We hire out excavators with their attachments and need a two-shell hydraulic digging grab, with rotator and quick-coupler adapter, for trenches and shafts.
Our own steel fabrication shop will build it, for the hire fleet and for sale.

1. Volume is 60 a year. Works cost should stay under EUR 12,000.
2. It hangs on 15 to 23 t excavators and weighs no more than 1,250 kg.
3. It fits our CW 20/30/40 class couplers: 580 mm between the adapter's side plates, a 60 mm bar, and a 45 degree wedge bearing about 570 mm behind it. The coupler drawing is still to be confirmed.
4. The rotator hangs from a 70 mm pin through an eye 105 mm wide, as on our other suspended tools.
5. It cuts 600 mm wide, opens to at least 1,250 mm, holds at least 230 litres and carries 600 kg.
6. Each cutting edge presses with 55 kN throughout closing. The edges work bare or with our teeth, each on two M20 bolts 94 mm apart.
7. Closing and opening take at most 3.5 s each.
8. It turns endlessly both ways, with 1.6 kN m at 10 rpm.
9. It hangs plumb by itself, swings at least 60 degrees every way, and takes a 60 kN pull when stuck.
10. From coupler bar to shut edges it measures at most 2.9 m, to clear truck sides.
11. The excavator gives 300 bar and up to 100 l/min for the shells, and 140 bar and 8 l/min for turning. Couplings are ISO 16028, sizes 19 and 10, and the large ones pass 120 l/min. There is no electric supply.
12. Torn hoses are our main downtime. Keep them clear of the soil the shells work in. A burst hose must not open the shells.
13. It works in wet soil and rain. Drivers service it with a grease gun, and our workshop must be able to renew worn joints.
14. The shop has no foundry or forge, and only one boring mill.

The designer's answer:

**What the loads are**

Three cases size the grab.
- Closing: 55 kN at each edge. This force runs in a loop through cylinder, links, shells and frame, and is by far the largest.
- Pulling free: 60 kN through the suspension. Grab and soil weigh about 17 kN, so this is 3.5 times the working load.
- Turning: 1.6 kN m.

**Getting force to two edges without hoses in the soil**

1. *One central cylinder and two push links.* A cylinder on each shell would need moving hoses beside the soil, and nothing would make the shells close together. One slider moves both.

2. *The barrel moves and the rod hangs from the head.* With the usual arrangement, a crosshead on the rod's lower end, the links start below a 610 mm barrel. That adds about 0.6 m and makes the grab 3.2 m long, against a limit of 2.9 m. Here the crosshead sits round the barrel near its top, and the links run down beside it. Coupler bar to shut edges is 2.6 m.

3. *Oil goes down through the rod.* The rod is hollow (38 mm), with a 20 mm pipe inside. The pipe feeds the space under the piston to close; the ring round it feeds the upper side to open. No hose is needed below the rotator.

4. *Bore 120 mm, rod 80 mm, stroke 420 mm.* At 300 bar the piston gives 30 × π/4 × 120² = 339 kN. With 460 mm links, an edge 628 mm from its hinge gets 60 kN open, 86 kN a third of the way, and 46 kN shut. A 110 mm bore would start at only 50 kN. Holding 55 kN to the very end would take a 131 mm bore and load every pin and seam 20% more. As drawn, the force falls short over the last 10 degrees or so. The linkage must be laid out anew, with longer links and with longer levers set higher on the shells, until 55 kN remain throughout closing after friction; this costs height and closing time.

5. *Speed.* 100 l/min moves the barrel at 147 mm/s, so the 415 mm in use take 2.8 s. Opening is set to 60 l/min, because the large side then returns 108 l/min and the couplings pass 120. It takes 2.6 s.

**Keeping the slider straight**

6. *Bronze shoes on two steel rails.* If one edge alone meets 55 kN when open, its link pushes up with 156 kN, 138 mm off the axis. Crosshead and guide block have centres 241 mm apart, so the block takes about 156 × 138 / 241 = 89 kN. The crosshead takes that plus the link's sideways push of 37 kN. On the lower shoes' flanks, less their grease grooves, the 89 kN make 89,000 / (2 × 25 × 74) = 24 MPa. Piston and gland would otherwise carry this. Scrapers clean the rails and clamp the shoes, which slide out once a scraper is off.

7. *The crosshead's seam.* The whole 339 kN passes from the barrel to the crosshead through one ring weld, 471 mm long. A fillet of throat 6 alone would see 120 MPa. A 12 mm bevel halves that.

**A frame that can be bored and bolted**

8. *Two plate legs bolted under a welded head.* Each leg takes about 170 kN. Its fitted bolt has a 38 mm shank in double shear: 85,000 / 1,134 = 75 MPa. Shims of 0.5 mm fill what welding leaves and bring the rails into line.

9. *Short 50 mm pins instead of one long shaft.* The middle stays free for the barrel. The worst hinge load is about 110 kN per pin, some 20 degrees before the shells shut, or 110,000 / (2 × 22 × 50) = 50 MPa on its bushes. A slider pin takes up to 195 kN, or 89 MPa. Pins are hardened 42CrMo4 and bushes case-hardened 16MnCr5, pressed in so that they can be renewed. O-rings keep soil out, and 2.5 mm shim packs take up weld distortion. The shell pins' ends span 598 mm, 1 mm inside the cut on each side. Set 20 mm farther out, they would span 638 mm and rub in a deep, tight slot. The inner feet clear the rails by nearly 14 mm.

10. *Shells in 450 HB wear steel.* Backs are 10 mm, sides 15, side cutters 20 and edges 25. Pin plates are S355. The outer ones sit only 5 mm deep in the shell sides, so they are welded round on both faces. One shell has three tooth stations and the other two, so the teeth pass each other.

**Turning without end, and without a gearbox**

11. *An 800 cm³ orbital motor drives the spindle directly.* At 140 bar it gives 14 × 800 / 2π × 0.9 = 1,600 N m, and 8 l/min turns it at 10 rpm if nothing leaks. A 500 cm³ motor would give 1,000 N m. A smaller motor with gears would meet the torque, but adds a gear pair and its housing to the cost.

12. *The spindle is also the oil swivel.* A four-point slewing ring, 170 × 310 × 46 mm, is the only bearing. The spindle runs clear of its housing, and only seals and their back-up rings bridge the gap. A pilot-operated check valve on the housing is to hold the shells if a hose bursts.

**Hanging from the coupler**

13. *A fork with two crossed 70 mm pins.* It swings 77 degrees each way sideways. The other way the adapter turns 73 degrees in one direction and 204 in the other. Steel faces end both motions.

14. *An adapter of cut plate.* A 45 mm front plate carries the pull from the ribs out to the hook plates. Taken alone, it sees 30 kN × 182 mm / 60,800 mm³ = 90 MPa, or about 95 with its nose bevelled. At 30 mm it would see about 200 MPa, too much for a welded part that gets jerked.

**Making sixty a year**

- Cast hinges and hooks would need patterns and an outside foundry. Cut and welded S355 plate serves the cost aim better.
- Plates are laser- or flame-cut; shell backs and the rotator's skirt are rolled.
- Pin bores are finished in line after welding. The head's bearing seat, pilots and dowel hole are cut in one clamping, which spares the boring mill.
- Barrel, rod, spindle, gland, pins and bushes are turned. The barrel is honed after crosshead and guide block are welded on.
- Bought: slewing ring, motor, valves, seals, screws, nipples, hoses and couplings.

**Hoses**

Two DN19 hoses go to the check valve and two DN10 hoses to the motor's relief valve. The lowest port is about 1.65 m above the shut edges.

**Assembly**

1. Join rod, gland, piston and pipe; screw the rod into the spindle on the head, then the barrel onto the gland.
2. Lower this unit between the legs, shim it and bolt it.
3. Pin the links to the crosshead, then the shells to feet and links, with shims.
4. Add slewing ring, ring plate, housing, motor, hood and valves, from below upward.
5. Pin on fork and adapter, connect the hoses, grease and bleed.

For service, the shell pins draw out sideways, with their keepers, once the keeper screws are out.

**Check against the brief**

1. Volume: suits the processes. Cost: not costed; parts and hours must be priced against EUR 12,000 before release. Plate weldments, one cylinder and the direct motor serve it.
2. Mass: about 1,000 kg estimated; a sum of the pieces comes nearer 1,130 kg. To be weighed; the new linkage's extra steel must fit in the 120 kg left.
3. Coupler: 580 mm and the 60 mm bar met. The wedge face must be checked against the coupler's drawing before hooks are cut.
4. Suspension eye, 70 × 105 mm: met.
5. Cut 600 mm: met, with 598 mm over the shell pins' ends. The seams between outer pin plates and shell sides are to be tested. Opening 1,412 mm: met. Volume: 0.24 m² × 0.56 m × 2, less the barrel and lugs, is about 260 litres: met. 600 kg: to be tested; it needs a heaped load.
6. Edge force: missed at the end, 46 kN shut. With the shells open it is to be tested, as friction takes part of the 60 kN. One edge stopped alone at full pressure puts up to twice the stated loads on its link and pins, and 339 × 138 / 241 = 194 kN, or 52 MPa, on the lower shoes: to be tested. On the first downward bite the hanging grab's own weight limits penetration. Teeth, on bolt holes 94 mm apart: met.
7. Closing 2.8 s, opening 2.6 s: met by calculation as drawn. The new linkage needs a longer stroke, for which closing has 0.7 s in hand: to be worked out.
8. Endless turning: met. 1.6 kN m at 10 rpm: missed, by how much is to be tested, as the motor just reaches both and the swivel's friction and oil leakage take some away. The target takes 1.68 of the supply's 1.87 kW and the motor's own loss takes the rest, so a larger motor would only turn slower: can the excavator give more oil, or will fewer rpm do? Trapped oil is the only brake, so the grab may creep on a slope: is a brake wanted?
9. Hanging plumb, on two free pins: met. Swing, at least 73 degrees: met. 60 kN pull: to be tested.
10. Length 2.6 m: met as drawn. Whether the new linkage keeps within the 0.3 m left must be checked once it is laid out.
11. Supply and couplings, with 108 of 120 l/min and no electrics: met. Oil runs at about 11 m/s in the 14 mm pipe, which costs pressure and heat; the loss must be worked out and taken off the edge force.
12. Hoses clear of the working soil: not shown. The ports are, but the hoses are drawn uncoupled and hang lower; their coupled runs must be laid out for every tilt and swing. Burst hose: to be tested.
13. Sealing against soil: to be tested. Greasing, through 22 nipples, and renewable bushes, pressed in: met.
14. No foundry or forge work in the shop: met. Hours on the one boring mill: not costed; they must be planned for 60 a year. The crosshead seam's fatigue life is to be tested.

The new linkage is not yet in the model that follows, and holds up its release. The motor's size and the brake wait for the buyer's answer.

design.py (build123d, millimetres) builds the pieces and their assembly, and ends with product, the parts list, where each made piece names the folder of its shop programs. Its other words: bodies: what moves as one, the first standing still; joins: how the copies of a body hold; joints: a tree, each at 0 in the pose drawn; holds_by: the pair that keeps a setting, or hand, or load; stops: copies that meet at the end of a range; loops: pins that close a linkage; cables: drawn only; order: each copy with the way it comes from, and how far; show: about six seconds of the product at work; stands: false if it is held, hung or bolted down; mounted: what a wall, door or bench holds; part_of: the larger machine; digs: goes into the ground; carries: the load of its use; yearly: how many are made in a year; spec: the ratings, loads, sizes and flows of such a product; drives: what moves each axis; tools: tool points with their payload. Part 1 of 4:

FILE: design.py
"""Hydraulic clamshell grab, 600 mm shells, with rotator and quick-coupler adapter."""
from math import acos, asin, atan2, cos, degrees, hypot, pi, radians, sin, sqrt, tan

from build123d import *


def polar(centre, radius, angle):
    return centre[0] + radius * cos(radians(angle)), centre[1] + radius * sin(radians(angle))


def bearing_of(a, b):
    return degrees(atan2(b[1] - a[1], b[0] - a[0]))


def gap_between(a, b):
    return hypot(b[0] - a[0], b[1] - a[1])


def spaced(circle, count, start=0.0):
    """Even places on a bolt circle."""
    return [polar((0, 0), circle / 2, start + 360 * k / count) for k in range(count)]


# ---- Pose
SLEW = -28  # rotator head against the shells
FORK_LEAN = 77  # fork from upright, on its stop
ADAPTER_TILT = 73  # adapter from level, on its stop

# ---- Pins and bushes
LEAD = 1  # lead-in of bores
PIN_D, BUSH_D, BUSH_LENGTH, BUSH_FLANGE_D, BUSH_FLANGE_T = 50, 60, 22, 68, 3  # bushes
BIG_PIN_D, BIG_BUSH_D, BIG_BUSH_LENGTH, BIG_FLANGE_D, BIG_FLANGE_T = 70, 82, 44, 96, 5  # bushes
BUSH_PRESS, PIN_PLAY, END_PLAY, BIG_END_PLAY = 0.1, 0.1, 0.5, 1
BUSH_GROOVES, BUSH_GROOVE_W, BUSH_GROOVE_DEPTH = 12, 2, 1  # lead the grease under the load
DIRT_CORD, BIG_DIRT_CORD = 4.5, 7  # an O-ring round each bush's flange keeps the soil out
PIN_SHIM = (51, 80, 2.5)  # a pack of leaves, which are moved from side to side of an eye to take up what welding has pulled
BUSH_CLOSING = 0.15  # a bush is ground this much over size, since pressing it in closes it
NIPPLE_WELL_D, NIPPLE_WELL_DEPTH, NIPPLE_TAP_DEPTH, GREASE_D, GREASE_CROSS_D = 20, 14, 9, 9, 5  # grease ways
FLAG_T, FLAG_R, FLAG_TAIL, FLAG_W, FLAG_SCREW, STUB_D, STUB_LENGTH = 10, 34, 66, 36, 50, 44, 14
BIG_FLAG_T, BIG_FLAG_R, BIG_FLAG_SCREW, BIG_STUB_D, BIG_STUB_LENGTH = 6, 40, 80, 55, 12
SINK_M10 = 22.4  # ISO 10642 head
SIDE_ROOM, BIG_SIDE_ROOM = BUSH_FLANGE_T + END_PLAY + PIN_SHIM[2], BIG_FLANGE_T + BIG_END_PLAY  # between an eye and its fork

# ---- Shell, drawn open, in y and z
SHELL_W = 600
HINGE, LINK_EYE = (80, 97), (245, 330)
EDGE_Y, EDGE_H, EDGE_T, EDGE_LAND, EDGE_BEVEL = 706, 170, 25, 6, 35
TOOTH_PITCH, TOOTH_ROWS, TOOTH_HOLE_D = 214, (45, 139), 22  # for M20 tooth bolts
NEAR_TEETH, FAR_TEETH = 3, 2  # the far shell's teeth pass between the near one's
SIDE_X, SIDE_T, RIM_R, RIM_FOOT, RIM_TOP, SIDE_HEEL = 280, 15, 650, (703, EDGE_H), (240, 705), (206, 350)
BACK_T, BACK_SET_IN, BACK_END = 10, 10, 70.5
BAR_W, BAR_T, BAR_SET_IN = 40, 25, 2
CUTTER_T, CUTTER_HEEL_Y, CUTTER_HEEL_Z, CUTTER_HEEL_H, CUTTER_HEEL_R = 20, 165, 15.5, 136, 20
DOUBLER_X, DOUBLER_T, DOUBLER_R, DOUBLER_CORNER, DOUBLER_FOOT = 240, 45, 58, (122, 232), (168, 188)  # keeps the pins' ends inside the cut
CHEEK_T, CHEEK_R, INNER_LUG_T = 60, 50, 25
CHEEK_CORNERS = (168, 120), (250, 130), (290, 255), (252, 268), (132, 226)
CHEEK_PAD = (168, 105), (260, 117), (305, 258), (280, 285), (168, 140)  # widens the cheek's seat beside the doubler
STOP_BAR, STOP_LENGTH = 12, 60
RIM_CENTRE = polar(RIM_FOOT, RIM_R, bearing_of(RIM_FOOT, RIM_TOP) + degrees(acos(gap_between(RIM_FOOT, RIM_TOP) / 2 / RIM_R)))
BACK_R = RIM_R - BACK_SET_IN - BACK_T
BACK_START = degrees(asin((EDGE_H - RIM_CENTRE[1]) / BACK_R))
EDGE_BEVEL_H = (EDGE_T - EDGE_LAND) / tan(radians(EDGE_BEVEL))
CUTTER_LIP = (CUTTER_HEEL_Y, CUTTER_HEEL_Z), (EDGE_Y - EDGE_LAND, 0.5)
CHEEK_X = DOUBLER_X - CHEEK_T
EYE_X = DOUBLER_X - CHEEK_T / 2
FLAG_WAY = bearing_of(LINK_EYE, HINGE)
LIP = (EDGE_Y - EDGE_LAND, 0)
SHELL_SWING = bearing_of(HINGE, LIP) + degrees(acos(-HINGE[0] / gap_between(HINGE, LIP)))

# ---- Push link, in x and along itself
LINK_LENGTH, SLIDER_EYE_Y = 460, 138
EYE_R, EYE_BOSS_D, EYE_W = 50, 78, 48
ARM_T, ARM_W, ARM_STRAIGHT, ARM_BEND_R, ARM_BEND = 25, 72, 216, 63, 70
STEM_T, STEM_W, STEM_FOOT = 25, 72, 235
WEB_T, WEB_LOW, LINK_FLANGE_W, LINK_FLANGE_T = 15, 175, 60, 15
ARM_X = EYE_X + ARM_T / 2  # each arm stands over the middle of its eye, so that it is not bent
ARM_KNEE = (ARM_X - ARM_T - ARM_BEND_R, ARM_STRAIGHT)
ARM_SLOPE = (polar(ARM_KNEE, ARM_BEND_R, ARM_BEND)[0] - STEM_T / 2) / sin(radians(ARM_BEND))
ARM_MITRE = ARM_T / tan(radians(ARM_BEND))  # what the blank is longer by, to be milled flush with the stem
WEB_TOP = polar(polar(ARM_KNEE, ARM_BEND_R, ARM_BEND), ARM_SLOPE, ARM_BEND + 90)[1]
LINK_LEAN = degrees(asin((LINK_EYE[0] - SLIDER_EYE_Y) / LINK_LENGTH))
SLIDER_EYE = polar(LINK_EYE, LINK_LENGTH, 90 + LINK_LEAN)
SHUT_EYE = polar(HINGE, gap_between(HINGE, LINK_EYE), bearing_of(HINGE, LINK_EYE) - SHELL_SWING)
STROKE = SLIDER_EYE[1] - SHUT_EYE[1] - sqrt(LINK_LENGTH**2 - (SHUT_EYE[0] - SLIDER_EYE_Y) ** 2)

# ---- Legs, collar and head
LEG_BOLT, LEG_BOSS_D, LEG_BOSS_BEVEL = (175, 920), 92, 7
LEG_BOLT_D, LEG_BOLT_SHANK, LEG_BOLT_LENGTH, LEG_BOLT_THREAD = 36, 38, 240, 54  # DIN 609 fitted bolt, plain through both cheeks
LEG_WASHER, LEG_NUT_COLLAR = (39, 66, 8), 5  # DIN 7989, DIN 980
LEG_W, LEG_T, LEG_INNER_X, LEG_BOTTOM, LEG_TOP_X = 120, 15, 125, 170, 206
LEG_TAIL_W, LEG_TAIL_Z = 15, 150  # carries the rail's lower end, clear of the hinge pins' tips
STRAP_T = 12
RAIL_T, RAIL_Z, RAIL_HEAD_W, RAIL_HEAD_T, RAIL_LEAD = 39, (70, 865), 70, 28, (2, 12)
FOOT_T, FOOT_R, FOOT_TOP, FOOT_WAIST, FOOT_BEVEL = 25, 50, 275, 205, 18
PAD_T, PAD_H, PAD_W, PAD_R = 8, 84, 244, 34
HOLDER_T, HOLDER_H, HOLDER_BITE, HOLDER_SCREW_Y = 10, 56, 7, 22
COLLAR_Z, COLLAR_T, COLLAR_OUT, COLLAR_IN = 707, 20, (178, 236), (126, 196)
HEAD_Z, HEAD_D, HEAD_T, HEAD_STEP = 970, 330, 38, 4
HEAD_CHEEK_T, HEAD_LUG_R, HEAD_ARCH_X, HEAD_ARCH_Z = 30, 44, 90, 905
HEAD_BEVEL, HEAD_BEVEL_ANGLE, HEAD_BEVEL_X = 14, 45, (90, 150)  # a K at both ends of a cheek's top edge, which the weld fills
ROD_SEAT_Z, ROD_BOSS_RIM_D, HEAD_BORE = 893, 196, 90
ROD_BOSS_BORE = 63.5  # lets the neck's O-ring pass untouched
ROD_BOSS_SEAT, HEAD_BORE_DEPTH = 85, 9  # the boss is welded into the flange's first bore; only the spindle's pilot above it is opened afterwards
WELD_FIT = 0.2  # play of a turned piece in the bore that it is welded into
ROD_SCREW_Z, ROD_SCREW_LENGTH = 935, 25  # locks the rod against turning
SHIM = (39, 80, 0.5)  # chosen to fill what welding leaves between leg and head, and to bring the rails in line
LEG_CHEEK_Y = LEG_W / 2 - LEG_T
HEAD_CHEEK_Y = LEG_W / 2 + SHIM[2]
OUTER_FOOT_X = DOUBLER_X + SIDE_ROOM
INNER_FOOT_X = CHEEK_X - SIDE_ROOM - FOOT_T
HOLDER_X = OUTER_FOOT_X + FOOT_T + PAD_T
LEG_KNEE = (OUTER_FOOT_X, FOOT_TOP)
LEG_NECK = (LEG_TOP_X, LEG_BOLT[1] - sqrt((LEG_BOSS_D / 2) ** 2 - (LEG_TOP_X - LEG_BOLT[0]) ** 2))
STRAP_LEAN = bearing_of(LEG_KNEE, LEG_NECK) - 90
STRAP_LENGTH = gap_between(LEG_KNEE, LEG_NECK)
HINGE_HOLES = [(side * HINGE[0], HINGE[1]) for side in (1, -1)]
HOLDER_SCREWS = [(side * HOLDER_SCREW_Y, HINGE[1]) for side in (1, -1)]

# ---- Cylinder, 120 x 80 x 420: 339 kN at 300 bar
BORE, ROD_D, ROD_BORE, FULL_STROKE = 120, 80, 38, 420
BARREL_D, BARREL_TOP, BARREL_THREAD, BARREL_THREAD_LENGTH = 150, 872, 130, 48
GLAND_LENGTH, GLAND_RIM, GLAND_BORE, GLAND_PIN_CIRCLE = 80, 13, 80.5, 122
PISTON_D, PISTON_H, PISTON_SCREW_Z = 119.4, 90, 78
BASE_T, BASE_SPIGOT, BASE_BEVEL = 23, 20, 8  # a 60 degree V through the whole wall, backed by the spigot
ROD_THREAD, ROD_THREAD_LENGTH, NECK_D, NECK_LENGTH, OIL_D = 60, 46, 62, 127, 14
ROD_END_D, ROD_END_LENGTH, ROD_FLATS = 77, 22, 70  # spanner flats and oil port lie under the lips of the gland's seals
PIPE_D, PIPE_SEAT, PIPE_FLOAT, CHAMBER = 20, 20, 3, 14
BACK_UP_T = 1.5  # room of a seal's back-up ring
CROSSHEAD_D, CROSSHEAD_Z, CROSSHEAD_H, LUG_FLAT = 260, 704, 145, 85
CROSSHEAD_BEVEL, CROSSHEAD_BEVEL_ANGLE = 12, 35  # a half V to ISO 9692-1 in the bore's lower mouth, which the weld fills
LUG_T, LUG_R, LUG_Z, LUG_FLAG_WAY = 25, 48, (706, 847), 106
SLIDER_PIN_TURN = 97  # in its flag, so that the grease hole lies square to the link's push, where the pin is not stretched
# When one shell alone takes the load, crosshead and guide block hold the barrel upright; their steel jaws back the bronze shoes.
BLOCK_Z, BLOCK_H = 495, 80
SHOE_X, SHOE_W, SHOE_T, SHOE_FLOOR, SHOE_FLOOR_PLAY, SHOE_FLANK_PLAY = 88, 90, 33, 8, 0.3, 0.1
SHOE_GREASE_X, SHOE_NIPPLE_Y, SHOE_GROOVE_W, SHOE_GROOVE_DEPTH = 104, 65, 6, 1.5
SCRAPER_T, SCRAPER_BACK, SCRAPER_SET_IN, SCRAPER_PLAY, WELD_ROOM = 6, 70, 3, 0.5, 10
SCRAPER_SCREWS = [(90, side * 64) for side in (1, -1)]
RAIL_X = SHOE_X + SHOE_FLOOR + SHOE_FLOOR_PLAY
GUIDES = (CROSSHEAD_Z, CROSSHEAD_H), (BLOCK_Z, BLOCK_H)
LUG_X = EYE_W / 2 + SIDE_ROOM
PISTON_TOP = BARREL_TOP - GLAND_LENGTH - FULL_STROKE
PISTON_Z = PISTON_TOP - PISTON_H
BARREL_Z = PISTON_Z - BASE_SPIGOT
BARREL_LENGTH = BARREL_TOP - BARREL_Z
ROD_LENGTH = ROD_SEAT_Z - PISTON_TOP
ROD_TOP = ROD_LENGTH + NECK_LENGTH + ROD_THREAD_LENGTH

# ---- Rotator
RING_D, SKIRT_T, SKIRT_Z, SKIRT_H, RING_T, RING_RECESS = 374, 6, 972, 106, 40, 4
RING_FACING, PILOT_PLAY, RING_PLAY = 1, 0.05, 0.1  # the seats and pilots that bring the swivel true to the slewing ring are cut after welding
SLEW_OD, SLEW_ID, SLEW_H, SLEW_STEP, SLEW_RACE_D = 310, 170, 46, 6, 240  # four-point slewing ring
SLEW_INNER_SCREWS, SLEW_OUTER_SCREWS = spaced(200, 12, 15), spaced(280, 12, 15)
SPINDLE_D, SPINDLE_H, SPINDLE_FLANGE_D, SPINDLE_FLANGE_T, SPINDLE_SPIGOT = 90, 260, 164, 24, 8
SPINDLE_SCREWS, SPINDLE_DOWEL, DOWEL_D, DOWEL_LENGTH = spaced(132, 6), (0, 66), 12, 50
OPEN_PORT_Z, CLOSE_PORT_Z, SWIVEL_SEAL_Z, OIL_GROOVE_D, OIL_GROOVE_W = 1133, 1183, (1108, 1158, 1208), 106, 18
SWIVEL_PLAY = 0.4  # the slewing ring is the only bearing: just the seals and their back-up rings touch the spindle
WAIST_D, WAIST_W, WAIST_RAMP = 87, 16, 5  # sinks the spindle's cross holes under the seals' lips
GREASE_ROOM_Z, GREASE_ROOM_PORT_Z = 1222, 1230  # round the spindle's top and the spline
OPEN_WAY_R, OPEN_WAY_D = 21.5, 12
SPLINE_COUNT, SPLINE_ID, SPLINE_OD, SPLINE_W, SPLINE_DEPTH, CHIP_ROOM = 8, 46, 54, 9, 42, 8  # ISO 14 spline 8 x 46 x 54
HOUSING_D, HOUSING_TOP, HOUSING_SPIGOT_D, HOUSING_SPIGOT, FLANGE_D, FLANGE_T = 210, 1285, 120, 8, 284, 35
HOUSING_SCREWS, MOTOR_SCREWS = spaced(165, 8, 22.5), spaced(124, 4, 45)
HOOD_SCREWS = [polar((0, 0), 124, side * angle) for side in (1, -1) for angle in (45, 75, 105, 135)]  # clear of ears and valve
HOOD_RING, HOOD_GROOVE_W, HOOD_GROOVE_DEPTH = (216, 4), 5, 3.1  # keeps rain from the motor
MOTOR_DOWELS, MOTOR_DOWEL_LENGTH, MOTOR_DOWEL_SEAT = spaced(124, 2), 30, 18  # take the motor's torque
HOOD_D, HOOD_BORE, HOOD_PILOT, LID_Z, LID_T = 200, 160, 5, 1440, 30
LID_D, LID_PAD, LID_STOP, LID_STOP_W = 212, (252, 144), 110, 32  # the ears stand on its pad, and the fork lies on a stop
EAR_T, EAR_R, EAR_FOOT, EYE_Z, EYE_MATING_W = 60, 55, 62, 1552, 105  # the 70 x 105 eye of its sister models
LOCK_RING_D, LOCK_RING_H, EYE_PIN_PROUD = 96, 36, 20  # lock ring
MOTOR_D, MOTOR_H, MOTOR_PILOT_D, MOTOR_PILOT, MOTOR_PAD_X, MOTOR_SHAFT_D = 150, 154, 100, 8, 68, 45
MOTOR_PORT_Z, MOTOR_PORT_Y, RELIEF_NECK_D, HOOD_WINDOW_D, HOOD_SPOT = 1379, 10, 69, 70, (80, 9)
RELIEF_SCREWS = [(y, MOTOR_PORT_Z + z) for y in (20, -20) for z in (13, -13)]
WINDOW_SEAL = (62, 82, 88.5)  # groove in the valve's neck, along x
RELIEF_W, RELIEF_PORT_X, RELIEF_WELL_D = 112, 124, 58
RELIEF_PROFILE = (103, 1354), (178, 1354), (178, 1384), (136, 1466), (129, 1466), (129, 1437), (111, 1437), (103, 1429)  # its inner corner clears the lid's weld
CHECK_FLAT, CHECK_W, CHECK_T, CHECK_SCREW_PITCH = 100, 60, 40, 108
CARTRIDGE_CAP = (24, 16)  # of the check valve's two reliefs: across flats, high
COVER_T, COVER_R, COVER_SPAN, COVER_WAY, RING_NIPPLE = 8, (122, 176), 36, 60, (140, 0)
LONG_COVER_SPAN, LONG_COVER_WAY = 95, -103
SPINDLE_Z = HEAD_Z + HEAD_T
SLEW_Z = SPINDLE_Z - HEAD_STEP
RING_Z = SLEW_Z + SLEW_H - RING_RECESS
RING_TOP = RING_Z + RING_T
HOUSING_Z = RING_TOP - RING_FACING
HOUSING_H = HOUSING_TOP - HOUSING_Z
MOTOR_Z = HOUSING_TOP - HOOD_PILOT
CHECK_Z = (OPEN_PORT_Z + CLOSE_PORT_Z) / 2
CHECK_SCREW_Z = [CHECK_Z + side * CHECK_SCREW_PITCH / 2 for side in (-1, 1)]
EAR_X = EYE_MATING_W / 2 + BIG_END_PLAY
EAR_H = EYE_Z - LID_Z - LID_T
COVER_SCREWS = [polar((0, 0), 162, COVER_WAY + side * 10) for side in (-1, 1)]
LONG_COVER_SCREWS = [polar((0, 0), 136, LONG_COVER_WAY + side * 14) for side in (-1, 1)]
PIPE_Z = PISTON_TOP - ROD_THREAD_LENGTH - CHAMBER - PIPE_SEAT
SPINDLE_BORE_DEPTH = PISTON_TOP + ROD_TOP + CHAMBER - SPINDLE_Z
PIPE_LENGTH = SPINDLE_Z + SPINDLE_BORE_DEPTH + PIPE_SEAT - PIPE_Z - PIPE_FLOAT

# ---- Fork, in y and z about the rotator's eye
FORK_LENGTH, FORK_GAP, FORK_EAR_T, FORK_EAR_R, FORK_EAR_ROOT, FORK_EAR_WAIST = 372, 410, 40, 62, 135, 255
FORK_BOSS_D, FORK_WEB_T, FORK_WEB_TOP, FORK_THROAT, FORK_FLANK = 124, 50, 235, (120, 190), 38
FORK_STOP = polar((0, 0), hypot(LID_STOP, EAR_H), 90 - (180 - FORK_LEAN - degrees(atan2(LID_STOP, EAR_H))))

# ---- Adapter, in x and z about its tube
# Its hooks take the bar and the wedge of a CW 20/30/40 coupler on milled faces
COUPLER_BAR_D, HOOK_PLAY = 60, 4  # the mouth is nowhere narrower than both together; the wedge draws the bar home
TUBE_D = 126
ADAPTER_GAP, HOOK_T, HOOK_CENTRE, HOOK_R, HOOK_FILLET = 580, 35, (76, 150), 82, 12
HOOK_BELLY = (70, 28), (125, 14), (275, 44), (645, 72), (690, 128)
HOOK_NOSE = (728, 134), (728, 196), (690, 214), (664, 200), (630, 166), (275, 168)
HOOK_TIP_X, HOOK_TIP_R, HOOK_RAMP_X = 106, 22, 124  # the floor stays level until the bar has passed the tip
HOOK_MOUTH_R = (COUPLER_BAR_D + HOOK_PLAY) / 2
HOOK_TIP = (HOOK_TIP_X, HOOK_CENTRE[1] + HOOK_MOUTH_R + HOOK_TIP_R, HOOK_TIP_R)
STIFFENER_T, STIFFENER = 8, ((104, 46), (275, 62), (618, 84), (618, 148), (275, 150), (104, 97))
WEDGE_T, WEDGE = 25, ((655, 112), (684, 138), (720, 143), (720, 188), (690, 202), (655, 172))
PLATE_X, PLATE_TOP, PLATE_T, WINDOW_X, WINDOW_W, WINDOW_R = (275, 632), 118, 30, (345, 548), 486, 30
FRONT_NOSE, FRONT_SLOPE, FRONT_STOP = 30, 12, 88
FRONT_T = 45  # behind its nose, where a bevel lies on the fork's ears
RIB_T, RIB_Y = 25, 95
RIB_CORNERS = (-22, 40), (20, -48), (62, -40), (PLATE_X[0], 40), (PLATE_X[0], PLATE_TOP - 2), (-26, 78)
TYPE_PLATE, TYPE_PLATE_Y, GUARD, GUARD_PITCH = (56, 138, 1.5), -132, (74, 10, 5), 162
WEAR_PAD, WEAR_PAD_Y = (74, 98, 3), 124
REAR_BAR_X = (WINDOW_X[1] + PLATE_X[1]) / 2
TUBE_LENGTH = FORK_GAP - 2 * BIG_SIDE_ROOM
FRONT_DROP, FRONT_BEVEL = FRONT_T - FRONT_NOSE, FRONT_SLOPE + 90 - ADAPTER_TILT
FRONT_EDGE = polar(polar((0, 0), FORK_EAR_R, ADAPTER_TILT), FRONT_STOP, ADAPTER_TILT - 90)
FRONT_REACH = (PLATE_X[0] - FRONT_EDGE[0], PLATE_TOP - PLATE_T - FRONT_EDGE[1])  # to the window plate's lower corner
FRONT_LENGTH = FRONT_REACH[0] * cos(radians(FRONT_SLOPE)) + FRONT_REACH[1] * sin(radians(FRONT_SLOPE))
FRONT_LIP = polar(FRONT_EDGE, FRONT_NOSE, FRONT_SLOPE + 90)
ADAPTER_SWING = 270 + ADAPTER_TILT - bearing_of((0, 0), FRONT_LIP) - degrees(asin(FORK_EAR_R / hypot(*FRONT_LIP)))

# ---- Hoses, as they hang
THICK_HOSE_D, THIN_HOSE_D = 36, 17
THICK_END_LENGTH, THIN_END_LENGTH = 60, 48
THICK_COUPLING, THIN_COUPLING = (52, 158, THICK_HOSE_D), (32, 122, THIN_HOSE_D)  # across, long, hose
FERRULE = 0.38  # the part of a coupling that the hose is swaged in
CLOSE_LOOP = (
    (-313, 285, 1191), (-331, 374, 1077), (-296, 337, 945), (-257, 211, 910), (-263, 48, 1042), (-271, -20, 1108), (-238, -116, 1233), (-155, -213, 1262),
    (-47, -288, 1252))
CLOSE_BEND, CLOSE_TAIL = (85, -305, 1185), ((215, -316, 1033), (280, -321, 958))
OPEN_LOOP = (-255, 201, 1100), (-200, 330, 1056), (-57, 370, 1083), (71, 247, 1224), (69, 205, 1369), (-7, 220, 1493), (-163, 181, 1564), (-247, 12, 1599)
OPEN_WRAP = (69, 12, -155), (-33, -18, -98), (-97, -76, -26), (-92, -134, 51)
OPEN_HOOK = (-9, -211, 120), (146, -361, 166), (210, -410, 141)
OPEN_TAIL = (256, -436, 76), (292, -446, -16)
# The thin hoses are 1.8 and 2 m long, to reach the stick with slack for tilt and swing.
LEFT_LOOP = (
    (182, 87, 1360), (185, 150, 1240), (160, 210, 1110), (80, 285, 965), (-5, 350, 880), (-140, 420, 800), (-285, 445, 785), (-400, 410, 860),
    (-405, 415, 1000), (-315, 485, 1075), (-210, 570, 1030), (-190, 595, 930))
LEFT_TAIL = (-205, 590, 840), (-225, 580, 760)
RIGHT_LOOP = (
    (24, -197, 1355), (-35, -190, 1295), (-130, -125, 1280), (-185, -10, 1305), (-210, 95, 1370), (-275, 185, 1415), (-330, 240, 1390),
    (-350, 260, 1330), (-335, 230, 1270), (-290, 160, 1245), (-235, 55, 1230), (-195, -35, 1215),
    (-140, -130, 1205), (-50, -190, 1200), (50, -212, 1160), (105, -240, 1095), (150, -280, 1025), (212, -375, 915))
RIGHT_TAIL = (255, -432, 778), (260, -442, 655)

# ---- Threads: pitch, tap drill, clearance hole
METRIC = {8: (1.25, 6.8, 9), 10: (1.5, 8.5, 11), 12: (1.75, 10.2, 13.5), 16: (2, 14, 17.5)}
FINE_PITCH = 2  # gland and rod: threads on tubes, which engage over three times the wall
G34, G38 = 26.4, 16.7  # ISO 228 ports

# ---- Turned profiles as (diameter, z), and grooves as (root diameter, from z, to z)


def rod_outside(d, z0, z1, edge=1):
    return [(d - 2 * edge, z0), (d, z0 + edge), (d, z1 - edge), (d - 2 * edge, z1)]


def bore_inside(d, z0, z1, edge=LEAD):
    return [(d + 2 * edge, z0), (d, z0 + edge), (d, z1 - edge), (d + 2 * edge, z1)]


def backed(groove, below, above):
    """A seal's groove, widened for that many back-up rings."""
    root, z0, z1 = groove
    return root, z0 - below * BACK_UP_T, z1 + above * BACK_UP_T


def bush_profile(pin, seat, length, flange, flange_t):
    d = seat + BUSH_PRESS
    outside = [(seat - 1, -length), (d, 2 - length), (d, -0.7), (d + 1.4, 0), (flange, 0), (flange, flange_t - 0.5), (flange - 1, flange_t)]
    return outside, bore_inside(pin + BUSH_CLOSING, -length, flange_t)


def pin_outside(bore, length, stub=0, stub_length=0):
    d = bore - PIN_PLAY
    end = [(d, length), (stub, length), (stub, length + stub_length - 1), (stub - 2, length + stub_length)] if stub else [(d, length - 1.5), (d - 3, length)]
    return [(d - 4, 0), (d, 4), *end]


BUSH = bush_profile(PIN_D, BUSH_D, BUSH_LENGTH, BUSH_FLANGE_D, BUSH_FLANGE_T)
BIG_BUSH = bush_profile(BIG_PIN_D, BIG_BUSH_D, BIG_BUSH_LENGTH, BIG_FLANGE_D, BIG_FLANGE_T)
PIN_TIP = 3  # stands out of the last plate
HINGE_PIN_X = INNER_FOOT_X - PIN_TIP
HINGE_PIN_LENGTH = HOLDER_X + HOLDER_T + 6 - HINGE_PIN_X
SHELL_PIN_LENGTH = DOUBLER_T + CHEEK_T + INNER_LUG_T + PIN_TIP
SLIDER_PIN_LENGTH = 2 * (LUG_X + LUG_T) + PIN_TIP
EYE_PIN_LENGTH = 2 * (EAR_X + EAR_T) + LOCK_RING_H + EYE_PIN_PROUD
PIVOT_PIN_LENGTH = FORK_GAP + 2 * FORK_EAR_T + LOCK_RING_H
HOLDER_SLOT = (HOLDER_X - HINGE_PIN_X - 0.2, HOLDER_X + HOLDER_T - HINGE_PIN_X + 0.2)
EYE_BOSS = rod_outside(EYE_BOSS_D - 0.4, 0, EYE_W), bore_inside(BUSH_D, 0, EYE_W)
LEG_BOSS = rod_outside(LEG_BOSS_D, 0, 2 * LEG_CHEEK_Y, LEG_BOSS_BEVEL), bore_inside(LEG_BOLT_SHANK, 0, 2 * LEG_CHEEK_Y)
FORK_BOSS_W = EYE_MATING_W - 2 * BIG_FLANGE_T
FORK_BOSS = rod_outside(FORK_BOSS_D, 0, FORK_BOSS_W), bore_inside(BIG_BUSH_D, 0, FORK_BOSS_W)
LOCK_RING = rod_outside(LOCK_RING_D, 0, LOCK_RING_H), bore_inside(BIG_PIN_D + 0.5, 0, LOCK_RING_H)
TUBE_SEAT, TUBE_BORE = BIG_BUSH_LENGTH + 5, 78
TUBE_END = [(BIG_BUSH_D + 2 * LEAD, 0), (BIG_BUSH_D, LEAD), (BIG_BUSH_D, TUBE_SEAT), (TUBE_BORE, TUBE_SEAT + 2)]
PIVOT_TUBE = rod_outside(TUBE_D, 0, TUBE_LENGTH), TUBE_END + [(d, TUBE_LENGTH - z) for d, z in TUBE_END[::-1]]
ROD_BOSS_H = SPINDLE_Z - SPINDLE_SPIGOT - ROD_SEAT_Z - 2
ROD_BOSS_BODY = HEAD_Z - ROD_SEAT_Z
ROD_BOSS = [
    (ROD_BOSS_RIM_D - 6, 0), (ROD_BOSS_RIM_D, 3), (ROD_BOSS_RIM_D, ROD_BOSS_BODY), (ROD_BOSS_SEAT - WELD_FIT, ROD_BOSS_BODY),
    (ROD_BOSS_SEAT - WELD_FIT, ROD_BOSS_H - 1), (ROD_BOSS_SEAT - 2, ROD_BOSS_H)], bore_inside(ROD_BOSS_BORE, 0, ROD_BOSS_H, 0.5)
ROD = [
    (ROD_THREAD - 4, -ROD_THREAD_LENGTH), (ROD_THREAD, 2 - ROD_THREAD_LENGTH), (ROD_THREAD, 0), (ROD_END_D - 2, 0), (ROD_END_D, 1),
    (ROD_END_D, ROD_END_LENGTH), (ROD_D, ROD_END_LENGTH + 5),
    (ROD_D, ROD_LENGTH - 0.5), (ROD_D - 1, ROD_LENGTH), (NECK_D + 1.5, ROD_LENGTH), (NECK_D - 0.1, ROD_LENGTH + 0.8), (NECK_D - 0.1, ROD_LENGTH + NECK_LENGTH - 3),
    (ROD_THREAD, ROD_LENGTH + NECK_LENGTH), (ROD_THREAD, ROD_TOP - 2), (ROD_THREAD - 4, ROD_TOP)], [(ROD_BORE, -ROD_THREAD_LENGTH), (ROD_BORE, ROD_TOP)]
NECK_SEAL = (56, ROD_LENGTH + NECK_LENGTH - 13, ROD_LENGTH + NECK_LENGTH - 8)
ROD_SCREW_GROOVE = (NECK_D - 3, ROD_SCREW_Z - PISTON_TOP - 7, ROD_SCREW_Z - PISTON_TOP + 7)  # keeps the screw's burr off the neck's fit
ROD_RELIEFS = (ROD_THREAD - 3, -5, 0), (ROD_THREAD - 3, ROD_LENGTH + NECK_LENGTH, ROD_LENGTH + NECK_LENGTH + 5)
ROD_GROOVES = [ROD_RELIEFS[0], ROD_SCREW_GROOVE, backed(NECK_SEAL, 1, 0), ROD_RELIEFS[1]]
ROD_SCREW_WELL = (ROD_BOSS_RIM_D - ROD_SCREW_GROOVE[0]) / 2 - ROD_SCREW_LENGTH - 2
PISTON_FLOOR = PISTON_H - ROD_THREAD_LENGTH - CHAMBER
PISTON = rod_outside(PISTON_D, 0, PISTON_H, 2), [
    (OIL_D, 0), (OIL_D, PISTON_FLOOR - PIPE_SEAT), (PIPE_D, PISTON_FLOOR - PIPE_SEAT), (PIPE_D, PISTON_FLOOR - 2), (PIPE_D + 2, PISTON_FLOOR),
    (ROD_THREAD, PISTON_FLOOR), (ROD_THREAD, PISTON_H - 1), (ROD_THREAD + 2, PISTON_H)]
PISTON_SEAL, PISTON_GUIDES = (105, 33, 41), [(117, 9, 24), (117, 50, 65)]
PISTON_PINS = spaced(80, 2)  # for a face spanner
GLAND_NOSE = BARREL_THREAD_LENGTH - 4
GLAND = [
    (BORE - 3, -GLAND_LENGTH), (BORE - 0.1, 3 - GLAND_LENGTH), (BORE - 0.1, -GLAND_NOSE), (BARREL_THREAD - 4, -GLAND_NOSE), (BARREL_THREAD, 2 - GLAND_NOSE),
    (BARREL_THREAD, 0), (BARREL_D, 0), (BARREL_D, GLAND_RIM - 2), (BARREL_D - 4, GLAND_RIM)], [
    (90, -GLAND_LENGTH), (90, 18 - GLAND_LENGTH), (GLAND_BORE, 21 - GLAND_LENGTH), (GLAND_BORE, GLAND_RIM - 1), (GLAND_BORE + 2, GLAND_RIM)]
GLAND_SEAL, GLAND_RELIEF = (112, -71, -64.5), (BARREL_THREAD - 3, -5, 0)
GLAND_GROOVE = backed(GLAND_SEAL, 0, 1)
ROD_GUIDE, ROD_SEAL, ROD_WIPER = (83, -53, -28), (95, -20, -7), (90, 1, 8)
GLAND_PINS = spaced(GLAND_PIN_CIRCLE, 4, 45)  # for a face spanner
BARREL = [(BORE + 2, 0), (BARREL_D, BASE_BEVEL), (BARREL_D, BARREL_LENGTH - 1), (BARREL_D - 2, BARREL_LENGTH)], [
    (BORE, 0), (BORE, BARREL_LENGTH - BARREL_THREAD_LENGTH - 10), (BORE + 4, BARREL_LENGTH - BARREL_THREAD_LENGTH - 4),
    (BARREL_THREAD, BARREL_LENGTH - BARREL_THREAD_LENGTH - 4), (BARREL_THREAD, BARREL_LENGTH - 1), (BARREL_THREAD + 2, BARREL_LENGTH)]
BARREL_BASE = [
    (BARREL_D - 12, -BASE_T), (BARREL_D, 6 - BASE_T), (BARREL_D, -BASE_BEVEL), (BORE + 2, 0), (BORE - 0.2, 0), (BORE - 0.2, BASE_SPIGOT - 1),
    (BORE - 2, BASE_SPIGOT)], [(0, -BASE_T), (0, BASE_SPIGOT - 4), (96, BASE_SPIGOT - 4), (98, BASE_SPIGOT)]
PIPE_END = PIPE_SEAT + 4
PIPE = [(PIPE_D - 1.2, 0), (PIPE_D - 0.1, 1.5), (PIPE_D - 0.1, PIPE_END - 1), (PIPE_D, PIPE_END), (PIPE_D, PIPE_LENGTH - PIPE_END),
        (PIPE_D - 0.1, PIPE_LENGTH - PIPE_END + 1), (PIPE_D - 0.1, PIPE_LENGTH - 1.5), (PIPE_D - 1.2, PIPE_LENGTH)], [(OIL_D, 0), (OIL_D, PIPE_LENGTH)]
PIPE_SEALS = [(17, 7, 10), (17, PIPE_LENGTH - 10, PIPE_LENGTH - 7)]
SPINDLE_NECK = PISTON_TOP + ROD_LENGTH + NECK_LENGTH - SPINDLE_Z + 1
SPINDLE_FOOT = [
    (HEAD_BORE - 2, -SPINDLE_SPIGOT), (HEAD_BORE - PILOT_PLAY, 1 - SPINDLE_SPIGOT), (HEAD_BORE - PILOT_PLAY, 0), (SPINDLE_FLANGE_D - 2, 0), (SPINDLE_FLANGE_D, 1)]
SPINDLE_JOURNAL = [
    (SPINDLE_FLANGE_D, SPINDLE_FLANGE_T - 1), (SPINDLE_FLANGE_D - 2, SPINDLE_FLANGE_T), (SPINDLE_D + 6, SPINDLE_FLANGE_T), (SPINDLE_D, SPINDLE_FLANGE_T + 3),
    (SPINDLE_D, SPINDLE_H - 6), (SPINDLE_D - 4, SPINDLE_H)]
SPINDLE_WAISTS = [
    [(SPINDLE_D, z - WAIST_W / 2 - WAIST_RAMP), (WAIST_D, z - WAIST_W / 2), (WAIST_D, z + WAIST_W / 2), (SPINDLE_D, z + WAIST_W / 2 + WAIST_RAMP)]
    for z in (OPEN_PORT_Z - SPINDLE_Z, CLOSE_PORT_Z - SPINDLE_Z)]
SPINDLE_FOOT_BORE = [
    (NECK_D + 2, -SPINDLE_SPIGOT), (NECK_D, 2 - SPINDLE_SPIGOT), (NECK_D, SPINDLE_NECK), (ROD_THREAD, SPINDLE_NECK + 1), (ROD_THREAD, SPINDLE_BORE_DEPTH),
    (PIPE_D + 2, SPINDLE_BORE_DEPTH), (PIPE_D, SPINDLE_BORE_DEPTH + 2), (PIPE_D, SPINDLE_BORE_DEPTH + PIPE_SEAT), (OIL_D, SPINDLE_BORE_DEPTH + PIPE_SEAT),
    (OIL_D, CLOSE_PORT_Z - SPINDLE_Z + 8)]
SPINDLE_SOCKET_Z = SPINDLE_H - SPLINE_DEPTH - CHIP_ROOM
SPINDLE_SOCKET = [(SPLINE_ID, SPINDLE_SOCKET_Z), (SPLINE_ID, SPINDLE_H - 1), (SPLINE_ID + 2, SPINDLE_H)]
SPINDLE_CHIP_GROOVE = (SPLINE_OD + 2, SPINDLE_SOCKET_Z, SPINDLE_SOCKET_Z + CHIP_ROOM)
SWIVEL_SEALS = [(SPINDLE_D + 10, z - HOUSING_Z - 3, z - HOUSING_Z + 3) for z in SWIVEL_SEAL_Z]
OIL_GROOVES = [(OIL_GROOVE_D, z - HOUSING_Z - OIL_GROOVE_W / 2, z - HOUSING_Z + OIL_GROOVE_W / 2) for z in (OPEN_PORT_Z, CLOSE_PORT_Z)]
HOUSING_GROOVES = [backed(groove, 1, 1) for groove in SWIVEL_SEALS] + OIL_GROOVES
HOUSING_FLOOR, HOUSING_BORE = HOUSING_H - HOOD_PILOT, SPINDLE_D + SWIVEL_PLAY
HOUSING = [
    (HOUSING_SPIGOT_D - 2, -HOUSING_SPIGOT), (HOUSING_SPIGOT_D - RING_PLAY, 1 - HOUSING_SPIGOT), (HOUSING_SPIGOT_D - RING_PLAY, 0), (HOUSING_D - 4, 0), (HOUSING_D, 2),
    (HOUSING_D, HOUSING_H - 1), (HOUSING_D - 2, HOUSING_H)], [
    (SPINDLE_D + 4, -HOUSING_SPIGOT), (HOUSING_BORE, 6 - HOUSING_SPIGOT), (HOUSING_BORE, GREASE_ROOM_Z - HOUSING_Z), (MOTOR_PILOT_D, GREASE_ROOM_Z - HOUSING_Z),
    (MOTOR_PILOT_D, HOUSING_FLOOR - 1), (MOTOR_PILOT_D + 2, HOUSING_FLOOR), (HOOD_D, HOUSING_FLOOR), (HOOD_D, HOUSING_H - 1), (HOOD_D + 2, HOUSING_H)]
HOOD_H = LID_Z - HOUSING_TOP
HOOD_TUBE = rod_outside(HOOD_D - WELD_FIT, 0.5 - HOOD_PILOT, HOOD_H), bore_inside(HOOD_BORE, 0.5 - HOOD_PILOT, HOOD_H)
HOOD_GROOVE = (HOOD_RING[0], FLANGE_T - HOOD_GROOVE_DEPTH, FLANGE_T)


# ---- Sketches that several pieces use
def contour(*nodes):
    """A closed outline, anticlockwise, over corners (x, y) and round circles (x, y, r); r below 0 is a hollow."""
    nodes = [(*n, 0)[:3] for n in nodes]
    pairs = list(zip(nodes, nodes[1:] + nodes[:1]))
    ways = [bearing_of(a, b) - degrees(asin((b[2] - a[2]) / gap_between(a, b))) for a, b in pairs]
    with BuildSketch() as sketch:
        with BuildLine():
            for (a, b), before, way in zip(pairs, ways[-1:] + ways, ways):
                if a[2]:
                    turn = (way - before) % 360 if a[2] > 0 else -((before - way) % 360)
                    ThreePointArc(*[polar(a, a[2], before + part * turn - 90) for part in (0, 0.5, 1)])
                Line(polar(a, a[2], way - 90), polar(b, b[2], way - 90))
        make_face()
    return sketch.sketch


def half_section(outside, inside=None):
    """Half the section of a turned piece, ready to revolve about z."""
    inside = inside or [(0, outside[0][1]), (0, outside[-1][1])]
    with BuildSketch(Plane.XZ) as sketch:
        with BuildLine():
            Polyline([(d / 2, z) for d, z in outside + inside[::-1]], close=True)
        make_face()
    return sketch.sketch


def groove_section(groove, open_to):
    root, z0, z1 = groove
    small, large = sorted((root, open_to))
    return half_section([(large, z0), (large, z1)], [(small, z0), (small, z1)])


def bore_tool(d, depth):
    """What a bore takes out of a plate, with a lead-in at both faces."""
    with BuildPart() as tool:
        revolve(half_section(bore_inside(d, 0, depth)), Axis.Z)
    return tool.part


def hole_tool(*steps):
    """A stepped hole from z = 0 down, as (diameter, depth) pairs."""
    with BuildPart() as tool:
        for d, depth in steps:
            Cylinder(d / 2, depth, align=(Align.CENTER, Align.CENTER, Align.MAX))
    return tool.part


def tap_tool(d, depth):
    """A blind tapped hole, drilled two pitches deeper than its thread."""
    pitch, drill, _ = METRIC[d]
    return hole_tool((d, depth), (drill, depth + 2 * pitch))


def grease_tool(depth):
    """A well for a nipple, its M10 x 1 thread, and the way down a pin."""
    return hole_tool((NIPPLE_WELL_D, NIPPLE_WELL_DEPTH), (10, NIPPLE_WELL_DEPTH + NIPPLE_TAP_DEPTH), (GREASE_D, depth))


def cutter_top(y):
    """Height of the seam between side cutter and shell side."""
    return CUTTER_HEEL_H + (y - CUTTER_HEEL_Y) * (EDGE_H - CUTTER_HEEL_H) / (EDGE_Y - EDGE_T - CUTTER_HEEL_Y)


def diamond():
    return contour(*[(y, cutter_top(y)) for y in DOUBLER_FOOT], (*LINK_EYE, DOUBLER_R), DOUBLER_CORNER)


def foot_outline():
    half = LEG_W / 2
    return contour((*HINGE_HOLES[0], FOOT_R), (half, FOOT_WAIST), (half, FOOT_TOP), (-half, FOOT_TOP), (-half, FOOT_WAIST), (*HINGE_HOLES[1], FOOT_R))


def star(count, inner, outer, width):
    """The corners of a section with straight-sided teeth, from one diameter out to another."""
    corners = []
    for k in range(count):
        for d, side in ((inner, -1), (outer, -1), (outer, 1), (inner, 1)):
            corners.append(polar((0, 0), d / 2, 360 * k / count + side * degrees(asin(width / d))))
    return corners


def spline_corners(play=0.0):
    return star(SPLINE_COUNT, SPLINE_ID - 2 * play, SPLINE_OD - 2 * play, SPLINE_W - 2 * play)


def grease_grooves(bore):
    return star(BUSH_GROOVES, bore - 1, bore + 2 * BUSH_GROOVE_DEPTH, BUSH_GROOVE_W)


def bevel_tool(edge, z, angle, length):
    """The wedge that a bevel takes off: the metal lies left of the edge and rises from z; a negative angle cuts the underside."""
    (x, y), way = edge[0], radians(bearing_of(*edge))
    rise = length * tan(radians(angle))
    with BuildPart() as tool:
        with BuildSketch(Plane((x, y, z), x_dir=(-sin(way), cos(way), 0), z_dir=(cos(way), sin(way), 0))):
            Polygon((-5, -5 * rise / length), (length, rise), (-5, rise), align=None)
        extrude(amount=gap_between(*edge), dir=(cos(way), sin(way), 0))
    return tool.part


def run_out(edge, by=30):
    way = bearing_of(*edge)
    return polar(edge[0], -by, way), polar(edge[1], by, way)


EDGE_LINE = run_out(((-SHELL_W / 2, 0), (SHELL_W / 2, 0)))
CUTTER_LINE = run_out(CUTTER_LIP)
FOOT_LINE = run_out(((LEG_W / 2, FOOT_TOP), (-LEG_W / 2, FOOT_TOP)))
FRONT_LINE = run_out(((0, ADAPTER_GAP / 2), (0, -ADAPTER_GAP / 2)))


# ---- Shell
def make_shell_back():
    with BuildPart() as part:
        with BuildSketch():
            with BuildLine():
                inner = CenterArc((0, 0), BACK_R, BACK_START, BACK_END - BACK_START)
                outer = CenterArc((0, 0), BACK_R + BACK_T, BACK_START, BACK_END - BACK_START)
                Line(inner @ 0, outer @ 0)
                Line(inner @ 1, outer @ 1)
            make_face()
        extrude(amount=2 * SIDE_X)
    return part.part


def make_shell_side():
    heel = (DOUBLER_FOOT[1], cutter_top(DOUBLER_FOOT[1]))
    with BuildPart() as part:
        with BuildSketch():
            with BuildLine():
                Polyline(RIM_TOP, SIDE_HEEL, heel, (EDGE_Y - EDGE_T, EDGE_H), RIM_FOOT)
                RadiusArc(RIM_FOOT, RIM_TOP, -RIM_R)
            make_face()
            add(diamond(), mode=Mode.SUBTRACT)
        extrude(amount=SIDE_T)
    return part.part


def drilled_edge(teeth):
    with BuildPart() as part:
        with BuildSketch():
            Rectangle(SHELL_W, EDGE_H, align=(Align.CENTER, Align.MIN))
            with Locations([((k - (teeth - 1) / 2) * TOOTH_PITCH, z) for k in range(teeth) for z in TOOTH_ROWS]):
                Circle(TOOTH_HOLE_D / 2, mode=Mode.SUBTRACT)
        extrude(amount=EDGE_T)
        add(bevel_tool(EDGE_LINE, EDGE_LAND, EDGE_BEVEL, 2 * EDGE_T), mode=Mode.SUBTRACT)
    return part.part


def make_cutting_edge():
    return drilled_edge(NEAR_TEETH)


def make_far_cutting_edge():
    return drilled_edge(FAR_TEETH)


def cutter_outline():
    inside = EDGE_Y - EDGE_T
    tip = (CUTTER_LIP[1][0] - CUTTER_LIP[1][1] * tan(radians(EDGE_BEVEL)), CUTTER_LIP[1][1])
    with BuildSketch() as sketch:
        add(contour(CUTTER_LIP[0], tip, (inside, EDGE_BEVEL_H), (inside, EDGE_H), (CUTTER_HEEL_Y, CUTTER_HEEL_H)))
        fillet(sketch.vertices().sort_by_distance((*CUTTER_LIP[0], 0))[0], CUTTER_HEEL_R)
    return sketch.sketch


def make_left_cutter():
    with BuildPart() as part:
        extrude(cutter_outline(), CUTTER_T)
        add(bevel_tool(CUTTER_LINE, EDGE_LAND, EDGE_BEVEL, 2 * CUTTER_T), mode=Mode.SUBTRACT)
    return part.part


def make_right_cutter():
    with BuildPart() as part:
        add(make_left_cutter())
        mirror(about=Plane.XY.offset(CUTTER_T / 2), mode=Mode.REPLACE)
    return part.part


def make_top_bar():
    with BuildPart() as part:
        Box(2 * SIDE_X, BAR_W, BAR_T)
    return part.part


SHELL_FLAG_SCREW = polar(LINK_EYE, FLAG_SCREW, FLAG_WAY)


def make_doubler():
    with BuildPart() as part:
        extrude(diamond(), DOUBLER_T)
        with Locations(LINK_EYE):
            add(bore_tool(PIN_D, DOUBLER_T), mode=Mode.SUBTRACT)
        with Locations(SHELL_FLAG_SCREW):
            Hole(10 / 2)
    return part.part


def make_hinge_cheek():
    with BuildPart() as part:
        extrude(contour((*HINGE, CHEEK_R), *CHEEK_CORNERS), CHEEK_T)
        with Locations(HINGE):
            add(bore_tool(BUSH_D, CHEEK_T), mode=Mode.SUBTRACT)
    return part.part


def make_cheek_pad():
    with BuildPart() as part:
        with BuildSketch():
            add(contour(*CHEEK_PAD))
            add(diamond(), mode=Mode.SUBTRACT)
        extrude(amount=SIDE_X - DOUBLER_X)
    return part.part


def make_inner_lug():
    with BuildPart() as part:
        extrude(diamond(), INNER_LUG_T)
        with Locations(LINK_EYE):
            add(bore_tool(PIN_D, INNER_LUG_T), mode=Mode.SUBTRACT)
    return part.part


def make_flag_stop():
    """Stands 1 mm off a flag's tail, and keeps stones from its screw."""
    with BuildPart() as part:
        Box(STOP_BAR, STOP_LENGTH, STOP_BAR)
    return part.part


# ---- Push link
def make_link_arm():
    knee = (ARM_STRAIGHT, ARM_T + ARM_BEND_R)
    turn_out = [polar(knee, r, ARM_BEND - 90) for r in (ARM_BEND_R + ARM_T, ARM_BEND_R)]
    tips = [polar(p, length, ARM_BEND) for p, length in zip(turn_out, (ARM_SLOPE + ARM_MITRE, ARM_SLOPE))]
    with BuildPart() as part:
        with BuildSketch(Plane.XZ):
            add(contour((0, 0), (*knee, ARM_BEND_R + ARM_T), *tips, (*knee, -ARM_BEND_R), (0, ARM_T)))
        extrude(amount=ARM_W / 2, both=True)
        Cylinder(EYE_R, ARM_T, align=(Align.CENTER, Align.CENTER, Align.MIN))
        Hole(EYE_BOSS_D / 2)
    return part.part


def make_link_stem():
    with BuildPart() as part:
        with BuildSketch():
            with Locations((0, STEM_FOOT)):
                Rectangle(STEM_W, LINK_LENGTH - STEM_FOOT, align=(Align.CENTER, Align.MIN))
            with Locations((0, WEB_TOP)):
                Rectangle(WEB_T + 0.4, WEB_TOP, align=(Align.CENTER, Align.MAX), mode=Mode.SUBTRACT)
            with Locations((0, LINK_LENGTH)):
                Circle(EYE_R)
                Circle(EYE_BOSS_D / 2, mode=Mode.SUBTRACT)
        extrude(amount=STEM_T)
    return part.part


def make_link_web():
    right = [(ARM_X - ARM_T, WEB_LOW), (*ARM_KNEE, ARM_BEND_R), (STEM_T / 2, WEB_TOP)]
    with BuildPart() as part:
        extrude(contour(*right, *[(-x, *rest) for x, *rest in right[::-1]]), WEB_T)
    return part.part


def make_link_flange():
    with BuildPart() as part:
        Box(2 * (ARM_X - ARM_T), LINK_FLANGE_W, LINK_FLANGE_T)
    return part.part


def make_eye_boss():
    with BuildPart() as part:
        revolve(half_section(*EYE_BOSS), Axis.Z)
    return part.part


# ---- Legs and head
def make_leg_cheek():
    """Its eye goes right round the bolt, and its slot takes the inner foot."""
    slot = INNER_FOOT_X - 0.4, INNER_FOOT_X + FOOT_T
    with BuildPart() as part:
        with BuildSketch():
            add(contour((LEG_INNER_X, RAIL_Z[0]), (LEG_INNER_X + LEG_TAIL_W, RAIL_Z[0]), (slot[0], LEG_TAIL_Z), (slot[0], FOOT_TOP), (slot[1], FOOT_TOP),
                        (slot[1], LEG_BOTTOM), (OUTER_FOOT_X, LEG_BOTTOM), LEG_KNEE, LEG_NECK, LEG_BOLT, polar(LEG_BOLT, LEG_BOSS_D / 2, 180),
                        (LEG_INNER_X, RAIL_Z[1] + 5)))
            with Locations(LEG_BOLT):
                Circle(LEG_BOSS_D / 2)
        extrude(amount=LEG_T)
        with Locations(LEG_BOLT):
            add(bore_tool(LEG_BOLT_SHANK, LEG_T), mode=Mode.SUBTRACT)
    return part.part


def make_leg_strap():
    with BuildPart() as part:
        Box(STRAP_T, LEG_W, STRAP_LENGTH, align=(Align.MIN, Align.CENTER, Align.MIN))
    return part.part


RAIL_LENGTH = RAIL_Z[1] - RAIL_Z[0]

def make_guide_rail():
    """Its head is milled once it is welded into the leg, with a lead-in for the shoes at the top."""
    right = [(RAIL_HEAD_W / 2, 0), (RAIL_HEAD_W / 2, RAIL_LENGTH - RAIL_LEAD[1]), (RAIL_HEAD_W / 2 - RAIL_LEAD[0], RAIL_LENGTH)]
    with BuildPart() as part:
        with BuildSketch(Plane.YZ):
            add(contour(*right, *[(-y, z) for y, z in right[::-1]]))
        extrude(amount=RAIL_HEAD_T)
        with Locations((RAIL_HEAD_T, 0, 0)):
            Box(RAIL_T - RAIL_HEAD_T, 2 * LEG_CHEEK_Y, RAIL_LENGTH, align=(Align.MIN, Align.CENTER, Align.MIN))
    return part.part


def make_leg_boss():
    with BuildPart() as part:
        revolve(half_section(*LEG_BOSS), Axis.Z)
    return part.part


def make_inner_foot():
    with BuildPart() as part:
        extrude(foot_outline(), FOOT_T)
        with Locations(HINGE_HOLES):
            add(bore_tool(PIN_D, FOOT_T), mode=Mode.SUBTRACT)
    return part.part


def make_outer_foot():
    with BuildPart() as part:
        add(make_inner_foot())
        add(bevel_tool(FOOT_LINE, STRAP_T, FOOT_BEVEL, 2 * FOOT_T), mode=Mode.SUBTRACT)
        with Locations(HOLDER_SCREWS):
            Hole(10 / 2)
    return part.part


def make_foot_pad():
    with BuildPart() as part:
        with BuildSketch():
            with Locations((0, HINGE[1])):
                RectangleRounded(PAD_W, PAD_H, PAD_R)
            with Locations(HINGE_HOLES):
                Circle((PIN_D + 1) / 2, mode=Mode.SUBTRACT)
            with Locations(HOLDER_SCREWS):
                Circle(METRIC[10][2] / 2, mode=Mode.SUBTRACT)
        extrude(amount=PAD_T)
    return part.part


def make_axle_holder():
    with BuildPart() as part:
        with BuildSketch():
            with Locations((0, HINGE[1])):
                RectangleRounded(2 * (HINGE[0] - PIN_D / 2 + HOLDER_BITE - 0.3), HOLDER_H, 4)
        extrude(amount=HOLDER_T)
        with Locations([(*p, HOLDER_T) for p in HOLDER_SCREWS]):
            CounterSinkHole(METRIC[10][2] / 2, SINK_M10 / 2, counter_sink_angle=90)
    return part.part


def make_collar():
    (xo, yo), (xi, yi), root = COLLAR_OUT, COLLAR_IN, LEG_W / 2
    right = [(xi - 10, yi - 10, -10), (xi, root), (xo, root), (xo - 20, yo - 20, 20)]
    with BuildPart() as part:
        extrude(contour(*right, *[(-x, *rest) for x, *rest in right[::-1]]), COLLAR_T)
    return part.part


HEAD_TAP_DEPTH, HEAD_PILOT_D, DOWEL_SEAT = 24, SLEW_ID - PILOT_PLAY, DOWEL_LENGTH - SPINDLE_FLANGE_T


def make_head_flange():
    outside = [(HEAD_D, 0), (HEAD_D, HEAD_T - HEAD_STEP), (HEAD_PILOT_D, HEAD_T - HEAD_STEP), (HEAD_PILOT_D, HEAD_T - LEAD), (HEAD_PILOT_D - 2 * LEAD, HEAD_T)]
    step = HEAD_T - HEAD_BORE_DEPTH
    inside = [*bore_inside(ROD_BOSS_SEAT, 0, HEAD_T)[:2], (ROD_BOSS_SEAT, step), (HEAD_BORE, step), *bore_inside(HEAD_BORE, 0, HEAD_T)[2:]]
    with BuildPart() as part:
        revolve(half_section(outside, inside), Axis.Z)
        with Locations([(*p, HEAD_T - HEAD_STEP) for p in SLEW_INNER_SCREWS], [(*p, HEAD_T) for p in SPINDLE_SCREWS]):
            add(tap_tool(12, HEAD_TAP_DEPTH), mode=Mode.SUBTRACT)
        with Locations((*SPINDLE_DOWEL, HEAD_T)):
            add(hole_tool((DOWEL_D, DOWEL_SEAT + 2), (DOWEL_D - 0.3, DOWEL_SEAT + 3)), mode=Mode.SUBTRACT)
    return part.part


LEG_BOLTS = [(side * LEG_BOLT[0], LEG_BOLT[1]) for side in (1, -1)]
HEAD_SEAMS = [[(side * x, HEAD_Z) for x in HEAD_BEVEL_X[::-side]] for side in (1, -1)]
HEAD_BEVELS = (HEAD_CHEEK_T - HEAD_BEVEL, HEAD_BEVEL_ANGLE), (HEAD_BEVEL, -HEAD_BEVEL_ANGLE)


def head_cheek_outline():
    right = [(HEAD_ARCH_X - 10, HEAD_ARCH_Z - 40, -40), (*LEG_BOLT, HEAD_LUG_R), (HEAD_D / 2 - 20, HEAD_Z)]
    return contour(*right, *[(-x, *rest) for x, *rest in right[::-1]])


def make_head_cheek():
    with BuildPart() as part:
        extrude(head_cheek_outline(), HEAD_CHEEK_T)
        for seam in HEAD_SEAMS:
            for z, angle in HEAD_BEVELS:
                add(bevel_tool(seam, z, angle, HEAD_CHEEK_T), mode=Mode.SUBTRACT)
        with Locations(LEG_BOLTS):
            add(bore_tool(LEG_BOLT_SHANK, HEAD_CHEEK_T), mode=Mode.SUBTRACT)
    return part.part


def make_rod_boss():
    with BuildPart() as part:
        revolve(half_section(*ROD_BOSS), Axis.Z)
        with Locations([(0, side * (HEAD_CHEEK_Y + ROD_BOSS_RIM_D / 2), HEAD_ARCH_Z - ROD_SEAT_Z) for side in (1, -1)]):
            Box(ROD_BOSS_RIM_D, ROD_BOSS_RIM_D, ROD_BOSS_H, align=(Align.CENTER, Align.CENTER, Align.MIN), mode=Mode.SUBTRACT)
        with Locations(Plane((ROD_BOSS_RIM_D / 2, 0, ROD_SCREW_Z - ROD_SEAT_Z), z_dir=(1, 0, 0))):
            add(hole_tool((METRIC[12][2], ROD_SCREW_WELL), (12, ROD_BOSS_RIM_D / 2)), mode=Mode.SUBTRACT)
    return part.part


# ---- Cylinder
def make_rod():
    with BuildPart() as part:
        revolve(half_section(*ROD), Axis.Z)
        for groove in ROD_GROOVES:
            revolve(groove_section(groove, NECK_D), Axis.Z, mode=Mode.SUBTRACT)
        with Locations([(side * (ROD_FLATS + ROD_D) / 2, 0, ROD_END_LENGTH / 2) for side in (1, -1)]):
            Box(ROD_D, ROD_D, ROD_END_LENGTH, mode=Mode.SUBTRACT)
        with Locations(Plane((ROD_D / 2, 0, ROD_END_LENGTH / 2), z_dir=(1, 0, 0))):
            add(hole_tool((OIL_D, ROD_D / 2)), mode=Mode.SUBTRACT)
    return part.part


SPANNER_HOLE = (10, 8)  # across, deep
